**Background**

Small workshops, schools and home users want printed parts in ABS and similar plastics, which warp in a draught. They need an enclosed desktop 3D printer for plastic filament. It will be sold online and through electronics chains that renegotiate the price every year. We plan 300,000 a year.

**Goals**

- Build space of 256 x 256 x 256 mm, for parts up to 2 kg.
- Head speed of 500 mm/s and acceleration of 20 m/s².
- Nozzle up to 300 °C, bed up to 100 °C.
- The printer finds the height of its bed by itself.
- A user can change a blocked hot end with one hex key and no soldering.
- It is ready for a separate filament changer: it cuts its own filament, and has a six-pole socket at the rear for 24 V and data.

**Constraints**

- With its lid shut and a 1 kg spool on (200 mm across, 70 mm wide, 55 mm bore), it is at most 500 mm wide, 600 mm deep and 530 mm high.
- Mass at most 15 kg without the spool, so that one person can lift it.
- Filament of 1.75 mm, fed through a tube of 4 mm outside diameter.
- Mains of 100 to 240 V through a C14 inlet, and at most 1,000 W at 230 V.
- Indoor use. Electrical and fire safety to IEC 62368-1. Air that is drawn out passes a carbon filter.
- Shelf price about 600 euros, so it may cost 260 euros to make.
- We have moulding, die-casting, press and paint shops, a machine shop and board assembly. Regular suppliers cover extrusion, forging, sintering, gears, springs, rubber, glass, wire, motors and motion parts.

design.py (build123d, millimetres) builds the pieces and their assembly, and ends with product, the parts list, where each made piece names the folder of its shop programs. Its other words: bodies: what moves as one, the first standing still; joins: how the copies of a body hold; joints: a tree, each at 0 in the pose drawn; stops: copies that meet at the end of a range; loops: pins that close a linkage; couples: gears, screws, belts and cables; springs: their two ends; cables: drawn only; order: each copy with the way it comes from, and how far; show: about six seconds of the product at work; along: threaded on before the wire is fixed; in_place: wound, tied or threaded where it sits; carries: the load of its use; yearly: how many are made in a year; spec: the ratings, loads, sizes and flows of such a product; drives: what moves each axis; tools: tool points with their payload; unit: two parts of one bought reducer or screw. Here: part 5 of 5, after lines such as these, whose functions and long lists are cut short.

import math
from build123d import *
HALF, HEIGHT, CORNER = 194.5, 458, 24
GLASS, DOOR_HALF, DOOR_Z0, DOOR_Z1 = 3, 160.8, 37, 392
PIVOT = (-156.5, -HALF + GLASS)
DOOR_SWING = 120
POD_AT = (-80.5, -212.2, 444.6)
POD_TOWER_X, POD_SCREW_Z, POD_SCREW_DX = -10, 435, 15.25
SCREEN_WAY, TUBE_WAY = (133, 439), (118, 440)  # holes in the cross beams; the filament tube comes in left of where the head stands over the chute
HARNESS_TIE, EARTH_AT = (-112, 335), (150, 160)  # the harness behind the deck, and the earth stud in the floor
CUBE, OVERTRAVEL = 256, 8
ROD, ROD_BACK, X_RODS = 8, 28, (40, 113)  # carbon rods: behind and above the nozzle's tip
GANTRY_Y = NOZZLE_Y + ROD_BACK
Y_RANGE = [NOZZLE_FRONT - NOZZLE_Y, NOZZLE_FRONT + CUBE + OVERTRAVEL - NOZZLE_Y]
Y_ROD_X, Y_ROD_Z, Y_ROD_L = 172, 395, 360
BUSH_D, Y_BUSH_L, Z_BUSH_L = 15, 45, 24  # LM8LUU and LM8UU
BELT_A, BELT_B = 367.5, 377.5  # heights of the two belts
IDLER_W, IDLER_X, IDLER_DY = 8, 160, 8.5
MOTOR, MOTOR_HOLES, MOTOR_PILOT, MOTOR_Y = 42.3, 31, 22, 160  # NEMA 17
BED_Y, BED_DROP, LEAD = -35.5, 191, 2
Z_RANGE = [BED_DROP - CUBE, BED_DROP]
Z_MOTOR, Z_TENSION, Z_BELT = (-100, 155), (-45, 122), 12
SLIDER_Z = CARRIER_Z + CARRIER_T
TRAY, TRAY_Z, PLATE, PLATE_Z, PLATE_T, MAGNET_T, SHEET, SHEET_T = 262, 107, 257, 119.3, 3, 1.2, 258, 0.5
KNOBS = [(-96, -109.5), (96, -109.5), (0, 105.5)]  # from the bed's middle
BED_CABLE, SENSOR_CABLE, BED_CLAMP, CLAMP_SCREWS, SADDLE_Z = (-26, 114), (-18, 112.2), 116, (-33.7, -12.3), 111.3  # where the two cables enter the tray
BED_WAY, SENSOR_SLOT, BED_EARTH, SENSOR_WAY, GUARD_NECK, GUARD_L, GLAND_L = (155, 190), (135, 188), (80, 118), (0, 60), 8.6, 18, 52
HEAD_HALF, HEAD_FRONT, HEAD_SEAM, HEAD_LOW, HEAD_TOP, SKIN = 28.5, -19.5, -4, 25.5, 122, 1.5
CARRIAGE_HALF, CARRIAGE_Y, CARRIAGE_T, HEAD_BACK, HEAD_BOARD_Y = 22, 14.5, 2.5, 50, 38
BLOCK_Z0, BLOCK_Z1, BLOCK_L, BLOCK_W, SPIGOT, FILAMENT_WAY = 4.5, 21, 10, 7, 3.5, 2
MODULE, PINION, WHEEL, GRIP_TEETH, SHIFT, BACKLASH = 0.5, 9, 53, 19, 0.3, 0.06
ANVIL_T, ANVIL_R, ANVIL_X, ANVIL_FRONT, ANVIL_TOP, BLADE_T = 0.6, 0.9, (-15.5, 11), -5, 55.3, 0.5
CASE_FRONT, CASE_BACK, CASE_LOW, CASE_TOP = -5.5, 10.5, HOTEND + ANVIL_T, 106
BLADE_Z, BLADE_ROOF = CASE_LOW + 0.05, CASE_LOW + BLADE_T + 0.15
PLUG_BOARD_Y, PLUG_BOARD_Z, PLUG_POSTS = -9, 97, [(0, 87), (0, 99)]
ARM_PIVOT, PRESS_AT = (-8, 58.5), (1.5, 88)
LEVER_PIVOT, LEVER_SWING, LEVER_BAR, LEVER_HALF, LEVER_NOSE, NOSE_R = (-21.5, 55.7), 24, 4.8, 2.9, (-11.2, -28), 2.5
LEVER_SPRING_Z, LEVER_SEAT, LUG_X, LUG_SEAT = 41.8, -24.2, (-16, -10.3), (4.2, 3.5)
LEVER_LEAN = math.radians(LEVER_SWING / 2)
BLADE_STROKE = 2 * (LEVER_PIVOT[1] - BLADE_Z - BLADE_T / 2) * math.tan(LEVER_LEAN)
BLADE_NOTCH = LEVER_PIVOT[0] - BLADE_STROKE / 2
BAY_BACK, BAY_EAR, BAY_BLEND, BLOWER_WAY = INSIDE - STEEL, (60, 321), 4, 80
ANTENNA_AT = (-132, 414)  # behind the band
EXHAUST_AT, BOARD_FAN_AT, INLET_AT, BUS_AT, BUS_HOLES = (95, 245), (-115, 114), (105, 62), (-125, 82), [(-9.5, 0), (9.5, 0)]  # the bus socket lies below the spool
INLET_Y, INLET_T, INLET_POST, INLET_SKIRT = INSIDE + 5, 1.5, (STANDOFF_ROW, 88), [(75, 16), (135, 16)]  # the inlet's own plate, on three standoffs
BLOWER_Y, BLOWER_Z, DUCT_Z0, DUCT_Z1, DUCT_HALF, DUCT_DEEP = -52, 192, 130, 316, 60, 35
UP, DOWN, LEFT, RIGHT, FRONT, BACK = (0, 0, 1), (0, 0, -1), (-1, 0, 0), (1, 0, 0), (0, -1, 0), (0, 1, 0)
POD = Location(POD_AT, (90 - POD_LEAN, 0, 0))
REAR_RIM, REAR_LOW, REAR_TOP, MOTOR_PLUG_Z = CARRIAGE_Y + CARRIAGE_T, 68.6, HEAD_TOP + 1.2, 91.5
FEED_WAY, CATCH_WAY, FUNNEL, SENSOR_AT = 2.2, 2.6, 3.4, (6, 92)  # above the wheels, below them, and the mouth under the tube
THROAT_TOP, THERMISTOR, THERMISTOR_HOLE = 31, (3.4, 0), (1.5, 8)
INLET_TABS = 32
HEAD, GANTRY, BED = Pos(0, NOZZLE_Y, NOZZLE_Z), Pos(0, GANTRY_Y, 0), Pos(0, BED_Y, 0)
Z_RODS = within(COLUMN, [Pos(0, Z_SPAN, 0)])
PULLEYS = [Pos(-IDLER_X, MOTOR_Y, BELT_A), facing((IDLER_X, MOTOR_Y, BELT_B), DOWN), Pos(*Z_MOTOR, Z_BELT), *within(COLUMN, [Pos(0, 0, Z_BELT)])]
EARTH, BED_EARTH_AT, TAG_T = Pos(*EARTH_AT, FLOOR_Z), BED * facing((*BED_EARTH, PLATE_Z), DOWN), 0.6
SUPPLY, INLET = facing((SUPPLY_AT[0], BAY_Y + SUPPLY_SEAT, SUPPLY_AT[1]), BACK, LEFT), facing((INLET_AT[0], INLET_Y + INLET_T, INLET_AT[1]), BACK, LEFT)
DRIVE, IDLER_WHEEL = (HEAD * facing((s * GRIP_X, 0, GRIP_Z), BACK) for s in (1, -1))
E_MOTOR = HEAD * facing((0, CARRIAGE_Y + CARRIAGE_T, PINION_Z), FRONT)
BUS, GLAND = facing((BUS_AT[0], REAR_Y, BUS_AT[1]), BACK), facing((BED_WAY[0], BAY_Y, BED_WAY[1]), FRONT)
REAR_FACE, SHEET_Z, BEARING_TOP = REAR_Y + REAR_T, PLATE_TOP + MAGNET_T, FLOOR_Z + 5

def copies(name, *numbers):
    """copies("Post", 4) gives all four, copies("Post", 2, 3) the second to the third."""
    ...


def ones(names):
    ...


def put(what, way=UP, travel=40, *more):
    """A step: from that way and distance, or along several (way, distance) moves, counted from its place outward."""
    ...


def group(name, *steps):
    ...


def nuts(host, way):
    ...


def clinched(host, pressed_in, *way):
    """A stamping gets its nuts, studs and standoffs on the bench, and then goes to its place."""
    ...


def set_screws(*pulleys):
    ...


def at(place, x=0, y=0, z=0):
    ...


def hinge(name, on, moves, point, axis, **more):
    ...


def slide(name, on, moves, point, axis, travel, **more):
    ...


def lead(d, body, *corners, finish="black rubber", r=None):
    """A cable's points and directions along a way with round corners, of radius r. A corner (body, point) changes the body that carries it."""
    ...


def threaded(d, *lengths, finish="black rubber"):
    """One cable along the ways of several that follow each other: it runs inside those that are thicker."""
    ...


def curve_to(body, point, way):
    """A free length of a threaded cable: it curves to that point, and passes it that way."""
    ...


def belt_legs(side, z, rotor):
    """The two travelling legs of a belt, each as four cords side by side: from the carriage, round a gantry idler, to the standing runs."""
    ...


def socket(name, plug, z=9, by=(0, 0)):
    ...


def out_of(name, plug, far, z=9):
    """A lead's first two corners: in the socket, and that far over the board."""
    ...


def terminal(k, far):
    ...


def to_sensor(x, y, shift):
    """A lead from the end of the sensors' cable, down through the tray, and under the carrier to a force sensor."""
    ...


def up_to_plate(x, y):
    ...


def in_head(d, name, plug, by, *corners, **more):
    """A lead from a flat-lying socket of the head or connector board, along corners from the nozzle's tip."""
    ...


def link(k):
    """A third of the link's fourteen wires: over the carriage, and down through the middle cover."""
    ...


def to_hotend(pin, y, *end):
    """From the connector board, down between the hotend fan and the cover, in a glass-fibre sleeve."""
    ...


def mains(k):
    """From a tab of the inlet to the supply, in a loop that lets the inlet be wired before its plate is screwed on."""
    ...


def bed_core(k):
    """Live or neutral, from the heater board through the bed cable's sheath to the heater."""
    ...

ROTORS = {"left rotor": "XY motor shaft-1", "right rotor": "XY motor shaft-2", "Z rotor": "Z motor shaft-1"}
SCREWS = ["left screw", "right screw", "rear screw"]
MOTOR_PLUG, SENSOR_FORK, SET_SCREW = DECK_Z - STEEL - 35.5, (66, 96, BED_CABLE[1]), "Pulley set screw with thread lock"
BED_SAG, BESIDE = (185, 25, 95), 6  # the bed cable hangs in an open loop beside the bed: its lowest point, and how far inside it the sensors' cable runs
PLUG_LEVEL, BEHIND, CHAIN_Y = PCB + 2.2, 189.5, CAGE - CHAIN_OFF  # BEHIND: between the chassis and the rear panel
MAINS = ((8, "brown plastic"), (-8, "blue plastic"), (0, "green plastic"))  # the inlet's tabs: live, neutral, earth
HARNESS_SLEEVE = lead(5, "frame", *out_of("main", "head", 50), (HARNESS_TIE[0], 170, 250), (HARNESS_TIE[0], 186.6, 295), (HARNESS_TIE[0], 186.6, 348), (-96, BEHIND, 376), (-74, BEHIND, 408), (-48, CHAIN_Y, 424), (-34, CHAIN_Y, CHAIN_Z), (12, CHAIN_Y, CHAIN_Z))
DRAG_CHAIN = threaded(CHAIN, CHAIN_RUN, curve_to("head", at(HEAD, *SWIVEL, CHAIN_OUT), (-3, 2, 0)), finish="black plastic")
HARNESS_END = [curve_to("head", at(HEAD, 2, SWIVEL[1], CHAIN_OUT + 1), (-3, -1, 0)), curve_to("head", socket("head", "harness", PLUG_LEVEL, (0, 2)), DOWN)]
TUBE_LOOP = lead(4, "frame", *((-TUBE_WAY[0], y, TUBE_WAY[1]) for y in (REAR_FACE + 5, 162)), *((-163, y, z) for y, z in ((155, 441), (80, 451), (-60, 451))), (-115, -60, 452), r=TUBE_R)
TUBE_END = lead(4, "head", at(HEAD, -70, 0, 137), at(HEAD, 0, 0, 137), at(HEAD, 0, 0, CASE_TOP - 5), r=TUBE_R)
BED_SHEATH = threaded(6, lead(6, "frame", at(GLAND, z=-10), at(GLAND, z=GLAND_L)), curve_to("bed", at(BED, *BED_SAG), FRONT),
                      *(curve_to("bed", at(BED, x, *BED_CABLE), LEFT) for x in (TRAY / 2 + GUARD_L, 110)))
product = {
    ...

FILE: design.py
    "joints": [
        slide("Y", "frame", "gantry", [Y_ROD_X, GANTRY_Y, Y_ROD_Z], BACK, Y_RANGE),
        slide("X", "gantry", "head", at(HEAD, 0, ROD_BACK, X_RODS[0]), RIGHT, [-CUBE / 2, CUBE / 2]),
        slide("Z", "frame", "bed", at(Z_RODS[2], z=SLIDER_Z + Z_BUSH_L / 2), UP, Z_RANGE),
        hinge("E", "head", "filament wheel", at(DRIVE), BACK),
        *[hinge(body, "frame", body, at(place), UP) for body, place in zip([*ROTORS, *SCREWS], PULLEYS)],
        hinge("extruder rotor", "head", "extruder rotor", at(E_MOTOR), BACK),
        hinge("idler arm", "head", "idler arm", at(HEAD, ARM_PIVOT[0], 0, ARM_PIVOT[1]), FRONT, range=[0, 3.7]),
        hinge("idler wheel", "idler arm", "idler wheel", at(IDLER_WHEEL), BACK),
        hinge("cutter lever", "head", "cutter lever", at(HEAD, LEVER_PIVOT[0], 0, LEVER_PIVOT[1]), FRONT, range=[0, LEVER_SWING]),
        slide("blade", "head", "blade", at(HEAD, -6, 0, BLADE_Z), RIGHT, [0, round(BLADE_STROKE, 1)]),
        hinge("door", "frame", "door", [*PIVOT, DOOR_Z0], DOWN, range=[0, DOOR_SWING]),  # its magnet pulls it shut against the steel post
        slide("lid", "frame", "lid", [0, 0, HEIGHT], UP, [0, 60], loose=True),
    ],
    "stops": [{"joint": joint, "at": value, "between": ones(pair)} for joint, value, pair in (
        ("X", -CUBE / 2, "Carriage, Gantry end-1"), ("X", CUBE / 2, "Carriage, Gantry end-2"), ("Y", Y_RANGE[0], "Gantry end-2, Rod holder-3"), ("Y", Y_RANGE[1], "Gantry end-2, Y stop-2"),
        ("Z", Z_RANGE[0], "Bed carrier, Screw foot-3"), ("Z", Z_RANGE[1], "Build sheet, Nozzle"), ("door", 0, "Door catch, Post-4"), ("door", DOOR_SWING, "Lower hinge, Floor"),
        ("idler arm", 3.7, "Idler arm, Spring cap"))],
    "loops": [{"type": "slot", "between": ["cutter lever", "blade"], "at": at(HEAD, BLADE_NOTCH, 0, BLADE_Z + BLADE_T / 2), "axis": list(BACK), "along": [math.sin(LEVER_LEAN), 0, math.cos(LEVER_LEAN)]}],
    "couples": [
        {"follows": "left rotor", "drive": "X", "ratio": 9, "between": ones("Pulley-1, Belt clamp-1"), "cable": True},
        {"follows": "right rotor", "drive": "Y", "ratio": -9, "between": ones("Pulley-2, Gantry idler-2"), "cable": True},
        *[{"follows": body, "drive": "Z", "ratio": -360 / LEAD, "between": [f"Lead screw-{k}", f"Lead nut-{k}"], "unit": True} for k, body in enumerate(SCREWS, 1)],
        {"follows": "Z rotor", "drive": "rear screw", "between": ones("Pulley-3, Pulley-6"), "belt": "Z belt-1"},  # the same belt turns both front screws
        {"follows": "extruder rotor", "drive": "E", "ratio": -WHEEL / PINION, "between": ones("Extruder rotor, Large gear")},
        {"follows": "idler wheel", "drive": "E", "ratio": -1, "between": ones("Idler wheel, Drive shaft")},
    ],
    "springs": [
        {"copy": "Pressure spring-1", "from": ["head", at(HEAD, -14, *PRESS_AT)], "to": ["idler arm", at(HEAD, -6.5, *PRESS_AT)]},
        {"copy": "Cutter spring-1", "from": ["head", at(HEAD, LUG_X[0] + LUG_SEAT[1], 0, LEVER_SPRING_Z)], "to": ["cutter lever", at(HEAD, LEVER_SEAT, 0, LEVER_SPRING_Z)]},
    ],
    "drives": [
        {"joint": "X", "by": ones("XY motor-1, XY motor shaft-1"), "rated": 25, "peak": 50, "speed": 500, "with": "Y"},
        {"joint": "Y", "by": ones("XY motor-2, XY motor shaft-2"), "rated": 25, "peak": 50, "speed": 500, "with": "X"},
        {"joint": "Z", "by": ones("Z motor, Z motor shaft"), "rated": 110, "peak": 220, "speed": 20},
        {"joint": "E", "by": ones("Extruder motor, Extruder rotor"), "rated": 0.25, "peak": 0.5, "speed": 430},
    ],
    "tools": [{"on": "Nozzle-1", "at": at(HEAD), "payload_kg": 0}, {"on": "Build sheet-1", "at": at(BED, z=SHEET_Z + SHEET_T), "payload_kg": 2}],
    "carries": [{"on": ["Build sheet-1"], "newtons": 20}],
    # Mains, 100 to 240 V, 5 A: inlet, 6.3 A fuse and two-pole switch (the only stop: it cuts every drive and heater), then the supply and the heater board.
    # Earth: from the inlet to the supply, the inlet's plate and the floor's stud, and from there through the bed cable to the bed plate's stud.
    # Bed heater, 900 W at 220 V: on the heater board a triac regulates it and a relay in series cuts it on a fault; then bed cable and thermal fuse. Its thermistor and the three force sensors have a cable of their own.
    # 24 V, 6.5 A, from the supply to the main board: drivers of the left and right motors (1.7 A) and the Z motor (1.3 A), each on its own lead.
    # 24 V behind a 1.1 A fuse: exhaust fan, board fan, side blower and the heater board's relay. 24 V behind a 2 A fuse, with an RS-485 pair: the bus socket for a filament changer.
    # 24 V behind a 3.15 A fuse, and a serial line, through the harness to the head board: extruder driver and accelerometer, and by the link to the connector board: 48 W heater, thermistor, filament sensor and, behind 0.35 A, both head fans.
    # 5 V, 1.5 A, from the main board to the application board: radio, camera, light, and the screen board with its card. Each board with a controller makes its own 3.3 V.
    "cables": [
        *belt_legs(-1, BELT_A, "left rotor"), *belt_legs(1, BELT_B, "right rotor"),
        *[mains(k) for k in range(3)],
        lead(2, "frame", at(INLET, -12, 0, -INLET_TABS), at(INLET, -12, 0, -38), at(INLET, -12, 45, -38), at(EARTH, -12, -7, 81), at(EARTH, -12, 0, TAG_T / 2 + 8), at(EARTH, -4.2, 0, TAG_T / 2), finish="green plastic"),
        lead(2, "frame", at(INLET, -12, 0, -INLET_TABS), at(INLET, -12, 0, -39), at(INLET, -12, -20, -39), at(INLET, -12, -20, -8), at(INLET, -4.2, -20, -INLET_T - TAG_T / 2), finish="green plastic"),
        *[lead(2, "frame", *terminal(k, 44 + 3 * k), at(SUPPLY, -70, -72, 44 + 3 * k), *(socket("heater", "mains", z, (0, pole)) for z in (41 + 3 * k, 11)), finish=MAINS[k][1]) for k, pole in enumerate((3.8, -3.8))],
        *[lead(2, "frame", *terminal(k, 50), (45, 172, 60 + 3 * k), (25, BEHIND, 60 + 3 * k), (-25, BEHIND, 60 + 3 * k), (-48, 165, 60 + 3 * k), socket("main", "supply", 25), socket("main", "supply", 11), finish=colour)
          for k, colour in ((4, "black plastic"), (5, "red plastic"))],
        lead(2.5, "frame", *out_of("main", "heater", 30), (-25, BEHIND, 108), (25, BEHIND, 108), (60, 160, 108), *out_of("heater", "main", 30)[::-1]),
        lead(3, "frame", *out_of("main", "left motor", 44), (-124, MOTOR_Y, MOTOR_PLUG), (-IDLER_X + MOTOR / 2 - 3, MOTOR_Y, MOTOR_PLUG)),
        lead(3, "frame", *out_of("main", "right motor", 32), (-62, 165, 118), (-27, BEHIND, 118), (27, BEHIND, 118), (42, MOTOR_Y, 150), (42, MOTOR_Y, 297), (112, MOTOR_Y, 297), (112, MOTOR_Y, MOTOR_PLUG),
             (IDLER_X - MOTOR / 2 + 3, MOTOR_Y, MOTOR_PLUG)),
        lead(2, "frame", *out_of("main", "Z motor", 70), (Z_MOTOR[0], 187, 55.5), (Z_MOTOR[0], 173, 55.5)),
        # What is fixed to the rear panel has a loop in its lead, so that the panel can stand 150 off while it is plugged in.
        lead(2, "frame", *out_of("main", "exhaust", 48), (-130, 165, 86), (-60, 165, 86), (-25, BEHIND, 92), (25, BEHIND, 92), (50, 175, 110), (60, 175, 205)),
        lead(1.5, "frame", *out_of("main", "board fan", 35), (-142, 152, 175), (-142, 176, 175), (-140, 180, 105), (-135, 182, 105)),
        lead(3, "frame", *out_of("main", "bus", 28), (-140, 145, 185), (-112, 145, 185), (BUS_AT[0], 150, BUS_AT[1]), at(BUS, z=-14)),
        lead(2, "frame", *out_of("main", "blower", 50), (-160, BAY_BACK - 3.5, BLOWER_WAY), (-179, BAY_BACK - 3.5, BLOWER_WAY), (-179, 120, BLOWER_WAY), (-182, 40, DUCT_Z0 + 30), (-182, BLOWER_Y + 45, DUCT_Z0 + 30)),
        lead(2.5, "frame", *out_of("main", "application", 50), (-120, 174, 250), (HARNESS_TIE[0] - 8, BEHIND + 1.1, 300), (HARNESS_TIE[0], BEHIND + 1.1, 322), (HARNESS_TIE[0], BEHIND + 1.1, 350),
             (HARNESS_TIE[0], BEHIND + 1.1, 420), (HARNESS_TIE[0], 170, 420), (-178.5, 140, 424), (-178.5, -30, 424), (-166, -65, 439), *out_of("application", "main", 15, 7)[::-1]),
        lead(2.5, "frame", *out_of("application", "screen", 16, 7), (-165, -174, 441), (-SCREEN_WAY[0] - 3, -174, 440.5), (-SCREEN_WAY[0] - 3, -BEHIND, 440), (-112, -BEHIND, 432),
             (POD_AT[0] + POD_TOWER_X, -188.5, POD_SCREW_Z), socket("screen", "application", -5)),
        lead(1.1, "frame", *out_of("application", "antenna", 10, 4), (-162, -128, 444), (-158, -178, 444), (-SCREEN_WAY[0] + 3, -178, 440.5), (-SCREEN_WAY[0] + 3, -BEHIND, 440.5), (-104, -BEHIND, 422),
             (-104, -191.6, ANTENNA_AT[1]), (ANTENNA_AT[0] + 19, -191.6, ANTENNA_AT[1])),
        lead(1.5, "frame", *out_of("application", "camera", 11.5, 7), (-169.5, -135, 409), (-172, -68, 409), (-172, -68, 414.2), (-189, -68, 414.2), (-189, -139, 360), (-189, -139, 342), (-178, -139, 342),
             (-178, -150, 326), (-174, -166, 326)),
        lead(1.2, "frame", *out_of("application", "light", 11.5, 7), (-169.5, -68, 417), (-189, -68, 417), (-189, 40, 337), (-182, 40, 337)),
        # The head harness goes up behind the belts and the chassis, and through a drag chain 7 x 7, R15, 370 long, that lies over the gantry; the front corners take 350. The chain's links are left out
        HARNESS_SLEEVE, DRAG_CHAIN, threaded(3, HARNESS_SLEEVE, DRAG_CHAIN, *HARNESS_END),
        # The filament tube is 490 long, and the far corner takes 465.
        threaded(4, TUBE_LOOP, TUBE_END, finish="white plastic"),
        # the bed cable's sheath, its live and neutral cores, and the earth core that runs in it from stud to stud
        BED_SHEATH, *[bed_core(k) for k in range(2)],
        threaded(1.5, lead(1.5, "frame", at(EARTH, 4.2, 0, 1.5 * TAG_T), at(EARTH, 14, 6, 60), (164, 166, BED_WAY[1]), at(GLAND, z=-42), at(GLAND, z=-10), r=21.6), BED_SHEATH,
                 lead(1.5, "bed", at(BED, 110, *BED_CABLE), *up_to_plate(BED_EARTH[0] + 4.2, BED_EARTH[1])), finish="green plastic"),
        threaded(2, lead(2, "frame", *out_of("heater", "sensors", 25), *((SENSOR_SLOT[0], y, SENSOR_SLOT[1]) for y in (142, 100)), *(at(GLAND, -BESIDE, 0, z) for z in (GLAND_L - 10, GLAND_L))),
                 curve_to("bed", at(BED, BED_SAG[0] - BESIDE, *BED_SAG[1:]), FRONT), curve_to("bed", at(BED, TRAY / 2 + GUARD_L, *SENSOR_CABLE), LEFT),
                 lead(2, "bed", *(at(BED, x, *SENSOR_CABLE) for x in (TRAY / 2, 108)), *(at(BED, x, SENSOR_CABLE[0], BED_CABLE[1] + 2) for x in (94, SENSOR_FORK[0])), at(BED, *SENSOR_FORK))),
        *[to_sensor(*knob, shift) for knob, shift in zip(KNOBS, (0, -1.1, 1.1))],
        lead(1, "bed", *(at(BED, *c) for c in (SENSOR_FORK, (58, 82, BED_CABLE[1]), (58, 82, PLATE_Z - 0.6)))),  # the bed's thermistor
        in_head(1, "head", "motor", (2, 0), (-25, HEAD_BOARD_Y + PLUG_LEVEL, MOTOR_PLUG_Z), (-25, 36, MOTOR_PLUG_Z), (-13, 36, MOTOR_PLUG_Z), (-10, 34, MOTOR_PLUG_Z)),
        *[link(k) for k in range(3)],
        # Behind the front cover, hotend, hotend fan, part fan and filament sensor each have a plug of their own.
        to_hotend(-1.2, 4.3, (0, 4.3, 22.6), (0, 4.3, 20)), to_hotend(1.2, 0, (5, 0, 22.6), (*THERMISTOR, BLOCK_Z1)),
        in_head(1, "connector", "hotend fan", (2, 0), (21, PLUG_BOARD_Y - PLUG_LEVEL, 88.4), (23, -2, 80), (23, -2, 50), (18, -2, 44)),
        in_head(1, "connector", "part fan", (-2, 0), (-20, PLUG_BOARD_Y - PLUG_LEVEL, 88.4), (-18, -14, 103), (-25, -14, 103), (-24, -14, 82), (-8, -14, 80), (-8, -14, 75)),
        in_head(1, "connector", "sensor", (-2, 0), (-17, PLUG_BOARD_Y - PLUG_LEVEL, 100), (-17, -7.2, 93), (SENSOR_AT[0], -8, SENSOR_AT[1]), (SENSOR_AT[0], CASE_FRONT + SKIN, SENSOR_AT[1])),
    ],
    "order": [
        group("melt zone", put("Heater block"), put("Nozzle", DOWN), put("Throat")),
        *clinched("Floor-1", [nuts("Floor-1", UP), put("Earth stud-1", DOWN, 10), put(copies("Skirt standoff", 2), FRONT, 10)]),
        *clinched("Post-1", [put(copies("Rear standoff", 5, 8) + ones("Post standoff"), FRONT, 12)], (1, 1, 0), 30), *clinched("Post-2", [put(copies("Rear standoff", 4), FRONT, 12)], (-1, 1, 0), 30),
        *clinched("Post-3", [nuts("Post-3", BACK)], (-1, -1, 0), 30), *clinched("Post-4", [nuts("Post-4", BACK)], (1, -1, 0), 30),
        *clinched("Motor deck-1", [nuts("Motor deck-1", DOWN)], UP, 140),
        *clinched("Idler bracket-1", [put("High fork standoff", DOWN, 20)], RIGHT, 30, UP, 120), *clinched("Idler bracket-2", [put("Low fork standoff", DOWN, 20)], LEFT, 30, UP, 120),
        *clinched("Side beam-1", [nuts("Side beam-1", LEFT)], LEFT), put("Cutter stop", RIGHT), put("Side beam-2", RIGHT),
        *clinched("Cross beam-1", [nuts("Cross beam-1", DOWN)], FRONT), *clinched("Cross beam-2", [nuts("Cross beam-2", DOWN)], BACK),
        # the chassis is welded and painted here, with its threads and the earth stud's seat masked
        put("Earth tag-1", UP, 10), put("Earth tag-2", UP, 10), put("Earth nut-1", UP, 10),
        put(copies("Grommet", 3), LEFT, 10), put("Grommet-4", FRONT, 10), put("Tube grommet", BACK, 10),
        put("XY motor-1, XY motor shaft-1", DOWN, 45, FRONT, 120), put("XY motor-2, XY motor shaft-2", DOWN, 45, FRONT, 120), put(copies("XY motor screw with thread lock", 6), UP, 40, FRONT, 80),
        put(copies("Pulley", 2), UP, 25, FRONT, 60), *set_screws(1, 2),
        group("Z motor", put("Z motor, Z motor shaft"), put("Pulley-3", DOWN), *set_screws(3)), put("@Z motor"), put(copies("Z motor screw with thread lock", 4), DOWN),
        *[step for k, (standoff, *stack) in enumerate((("Low standoff", "Tension idler-1", "Short idler screw"), ("High standoff", "Shim-3", "Tension idler-2", "Long idler screw-1")), 1) for step in (
            *clinched(f"Tensioner-{k}", [put(standoff, DOWN, 20), put(f"Spring stud-{k}", FRONT), put(f"Tension spring-{k}", BACK), *[put(name, UP, 20) for name in stack]], FRONT, 60),
            put(copies("Lock screw", 2 * k - 1, 2 * k), UP, 20))],
        *clinched("Z tensioner-1", [put("Z standoff", UP, 20), put("Z spring stud", FRONT, 15), put("Z tension spring", BACK, 15),
                                    *[put(name, DOWN, 20) for name in ("Shim-4", "Tension idler-3", "Long idler screw-2")]], DOWN), put(copies("Z lock screw", 2), DOWN, 20),
        put("Long spacer-1, Short spacer-1"), put(copies("Corner idler", 2)), put(copies("Shim", 2)), put("Long corner screw, Short corner screw"),
        put("Front idler-1", RIGHT, 30, BACK, 40, UP, 110), *[put(name, LEFT, 30, BACK, 40, UP, 110) for name in ("Front idler-2", "Fork spacer")], put("Short fork screw, Long fork screw", UP, 110),
        group("left bay", put("Left inner wall"), put("Main board", BACK, 90), put(copies("Main board screw", 4), BACK, 90), put("Wiper", FRONT), put("Wiper screw", FRONT)),
        put("@left bay", UP, 2, FRONT, 130, UP, 450),
        group("right bay", put("Right inner wall"), put("Power supply", BACK, 90), put(copies("Supply screw", 4), FRONT), put("Heater board", BACK, 90),
              put(copies("Heater board screw", 2), BACK, 90), put("Carbon filter, Cable gland, Wall grommet", FRONT), put("Gland nut", BACK, 90)),
        put("@right bay", UP, 2, FRONT, 130, UP, 450), put(copies("Wall screw", 6), BACK),
        *[step for k in (1, 2, 3) for step in (
            group(f"foot {k}", put(f"Screw foot-{k}"), put(f"Z bearing outer ring-{k}, Z bearing inner ring-{k}", DOWN)), put(f"@foot {k}"))], put(copies("Foot screw", 6), DOWN),
        group("carrier", put("Bed carrier"), put(copies("Slider", 3)), put(copies("Slider screw", 3), DOWN), put(copies("Z ball bush", 3)),
              *[put(f"Lead screw-{k}, Lead nut-{k}", DOWN, 230) for k in (1, 2, 3)], put(copies("Nut screw", 6), DOWN, 110)),
        put("@carrier", UP, 290, FRONT, 10, UP, 170), put(copies("Board standoff", 2), LEFT),  # pressed with a hand tool, once the carrier is past
        put(copies("Pulley shim", 3), DOWN), put(copies("Pulley", 4, 6), DOWN),
        *set_screws(4, 5, 6), {"put": ones("Z belt"), "in_place": "wound"},  # laid round its pulleys from below, with the three nuts at one height
        put(copies("Z rod", 2), UP, 440), put("Z rod-3", UP, 106, FRONT, 10, UP, 330), put(copies("Rod holder", 5, 6), UP, 140), put("Rod holder-7", UP, 18, FRONT, 55, UP, 120),
        put(copies("Holder screw", 9, 10), LEFT), put(copies("Holder screw", 11, 12), RIGHT), put(copies("Holder screw", 13, 14), BACK),
        group("blower", put("Blower plate"), put("Side blower", RIGHT), put(copies("Blower screw", 2), LEFT), put("Blower duct", RIGHT, 50), put(copies("Duct screw", 2), LEFT)),
        put("@blower", RIGHT, 40, UP, 350), put(copies("Duct mounting screw", 2), RIGHT),
        group("light", put("Light cover"), put("Light board", LEFT)), put("@light", RIGHT, 40, UP, 130), put(copies("Light screw", 2), LEFT),
        put("Camera", BACK, 10, RIGHT, 60), put(copies("Camera screw", 2), FRONT),
        group("tray", put("Bed tray"), put("Cord guard, Cord clamp"), put(copies("Cord clamp screw", 2), DOWN)),
        group("bed", put("Bed plate"), put(copies("Bed stud", 3) + ones("Earth stud-2")), put("Bed heater", DOWN), put("Earth tag-3", DOWN), put("Earth nut-2", DOWN),
              put("Magnet mat"), put("@tray", DOWN), put(copies("Bed spring", 3), DOWN)),
        put("@bed", UP, 370), put(copies("Force sensor", 3), DOWN, 20),
        *[step for k in (1, 2, 3) for step in (group(f"knob {k}", put(f"Knob-{k}"), put(f"Knob insert-{k}")), put(f"@knob {k}", DOWN, 20))], put("Build sheet", UP, 350),
        group("idler", put("Idler wheel"), put("Needle cage", BACK)), group("arm", put("Idler arm"), put("@idler", RIGHT), put("Wheel pin", BACK)),
        group("drive wheel", put("Drive shaft"), put("Large gear", BACK)),
        group("extruder", put("Extruder body"), put(copies("Hotend insert", 2) + ones("Lever insert"), FRONT), put("Filament sensor", BACK), put("Tube collet"), put("Arm pin", BACK), put("@arm", BACK), put("Spring cap", BACK), put("Pressure spring", BACK),
              put("Shaft bearing outer ring-1, Shaft bearing inner ring-1", BACK), put("@drive wheel", BACK), put("Pressure screw", LEFT),
              put("Shaft bearing outer ring-2, Shaft bearing inner ring-2", BACK), put("Extruder back", BACK), put(copies("Extruder back screw", 4), BACK),
              put("Blade", FRONT), put("Anvil", FRONT), put(copies("Anvil screw", 2), FRONT), put("Cutter spring", LEFT), put("Cutter lever", FRONT), put("Lever screw", FRONT),
              put("Connector board", FRONT), put(copies("Connector board screw", 2), FRONT)),
        group("hotend", put("@melt zone"), put("Thermistor"), put("Heatsink"), put("Ceramic heater", BACK), put("Heater clip", LEFT),
              put("Sock", DOWN), put("Hotend fan", RIGHT), put(copies("Hotend fan screw", 2), RIGHT)),
        group("duct", put("Part duct"), put("Duct back", BACK), put(copies("Cover magnet", 3, 4), BACK)),
        group("front", put("Front cover"), put("@duct", DOWN), put("Part fan", BACK), put(copies("Part fan screw", 2), BACK), put(copies("Cover magnet", 2), BACK)),
        group("head", put("Carriage"), put(copies("X bush", 2), LEFT), put(copies("X bush", 3, 4), RIGHT),
              put("Extruder motor, Extruder rotor", BACK), put(copies("Extruder motor screw", 2), FRONT), put("Head board", BACK), put("Rear cover", BACK), put(copies("Rear cover screw", 4), BACK),
              put("Chain swivel", BACK), put(copies("Swivel screw", 2), BACK), put("Middle cover", FRONT), put(copies("Middle cover screw", 3), FRONT), put(copies("Cover magnet", 5, 8), FRONT),
              put("@extruder", FRONT), put(copies("Extruder screw", 3), FRONT), put("@hotend", DOWN, 1, FRONT, 40), put(copies("Hotend screw", 2), FRONT), put("@front", FRONT)),
        *[group(f"end {k}", put(f"Gantry end-{k}"), put(f"Y ball bush-{k}", BACK, 60), put(f"Gantry idler-{k}, Idler spacer-{k + 2}", way), put(f"Gantry back idler-{k}, Idler spacer-{k}", way),
                put(f"Idler pin-{k}, Idler pin-{k + 2}", DOWN)) for k, way in ((1, RIGHT), (2, LEFT))],
        group("gantry", put("@head"), put(copies("Carbon rod", 2), LEFT, 220), put("@end 1", LEFT), put("@end 2", RIGHT), put(copies("Y rod", 2), FRONT, 240),
              put(copies("Y stop", 2), BACK, 50), put("Rod holder-1, Rod holder-3", FRONT), put("Rod holder-2, Rod holder-4", BACK)),
        put("@gantry", UP, 160), put(copies("Holder screw", 4), LEFT), put(copies("Holder screw", 5, 8), RIGHT), {"put": copies("XY belt", 2), "in_place": "threaded"},
        put(copies("Belt clamp", 4), BACK, 40),  # crimped on the belts beforehand; the lock screws are tightened once the springs have set the tension
        put("Chain anchor", FRONT, 30, UP, 30), put(copies("Anchor screw", 2), BACK), {"put": ones("Cable tie"), "in_place": "tied"},
        put("Application board", RIGHT, 30, UP, 60), put(copies("Application board screw", 2), RIGHT),
        put("Sill", FRONT), put(copies("Sill screw", 2), FRONT), put("Base", DOWN), put(copies("Base screw", 5), DOWN), put(copies("Foot", 4), DOWN),
        group("screen", put("Screen board"), put("Display", tuple(Plane(POD).z_dir))),
        group("pod", put("Pod face"), put("Screen lens", tuple(Plane(POD).z_dir)), *[put(what, tuple(-Plane(POD).z_dir)) for what in ("Keypad", "@screen", "Pod shell", copies("Pod screw", 3))]),
        group("band", put("Band"), put("Antenna", BACK), put("@pod", FRONT), put(copies("Pod mounting screw", 2), BACK)),
        put("@band", FRONT), put(copies("Band screw", 3), BACK, 25, UP, 30), put(copies("Band end screw", 2), FRONT),
        put("Side panel-1", LEFT, 50), put("Side panel-2", RIGHT, 50), put(copies("Panel foot screw", 2), DOWN),
        *[put(copies("Panel screw", *numbers), inward, far, out, 60) for numbers, inward, far, out in (
            ((1, 2), RIGHT, 50, BACK), ((3, 5), RIGHT, 12, UP), ((6, 7), LEFT, 50, BACK), ((8, 10), LEFT, 12, UP))],
        put("Top frame"), put(copies("Top screw", 4)),
        group("inlet", put("Inlet plate"), put("Mains inlet", BACK), put(copies("Inlet screw", 2), BACK), put("Earth tag-4", FRONT), put(copies("Inlet nut", 2), FRONT)),
        put("@inlet", BACK, 60), put(copies("Inlet plate screw", 3), BACK),
        group("rear", put("Rear panel"), put("Chute", FRONT), put("Board filter", FRONT), put("Exhaust fan, Board fan, Bus socket", FRONT), put("Tube coupler", BACK), put("Coupler nut", FRONT),
              put(copies("Chute screw", 3) + copies("Exhaust fan screw", 4) + copies("Board fan screw", 4) + copies("Bus socket screw", 2), BACK)),
        put("@rear", BACK, 120), put(copies("Rear screw", 6), BACK), put("Chute lip", FRONT, 20), put("Spool holder", BACK), put(copies("Spool holder screw", 2), BACK, 100),
        put("Lower hinge", UP, 10, RIGHT, 45, FRONT, 40), put("Upper hinge", DOWN, 10, FRONT, 30), put(copies("Hinge washer", 4), FRONT),
        group("catch", put("Door catch"), put("Door magnet", BACK)),
        group("door", put("Door glass"), put(copies("Handle washer", 2), FRONT), put("Door handle", FRONT), put("@catch", BACK), put(copies("Handle screw", 2), BACK)), put("@door", FRONT), put(copies("Hinge screw", 4), FRONT),
        group("lid", put("Lid glass"), put("Lid handle")), put("@lid"),
    ],
    "show": [{"move": move, "seconds": seconds} for move, seconds in (
        ({"Z": 185}, 1.4), ({"X": -95, "Y": -140, "E": 120}, 0.5), ({"X": 95, "E": 300}, 0.5), ({"Y": 45, "E": 480}, 0.5), ({"X": -95, "E": 660}, 0.5),
        ({"X": 95, "Y": -140, "E": 900}, 0.6), ({"X": 0, "Y": 0, "Z": 0}, 1.2), ({"door": 100}, 0.8), ({"door": 0}, 0.8))],
    "spec": {"size": [2 * HALF, None, None], "grams": 12950, "volts": 230, "watts": 1000, "hot": {"Ceramic heater-1": 300, "Bed heater-1": 100}},
}
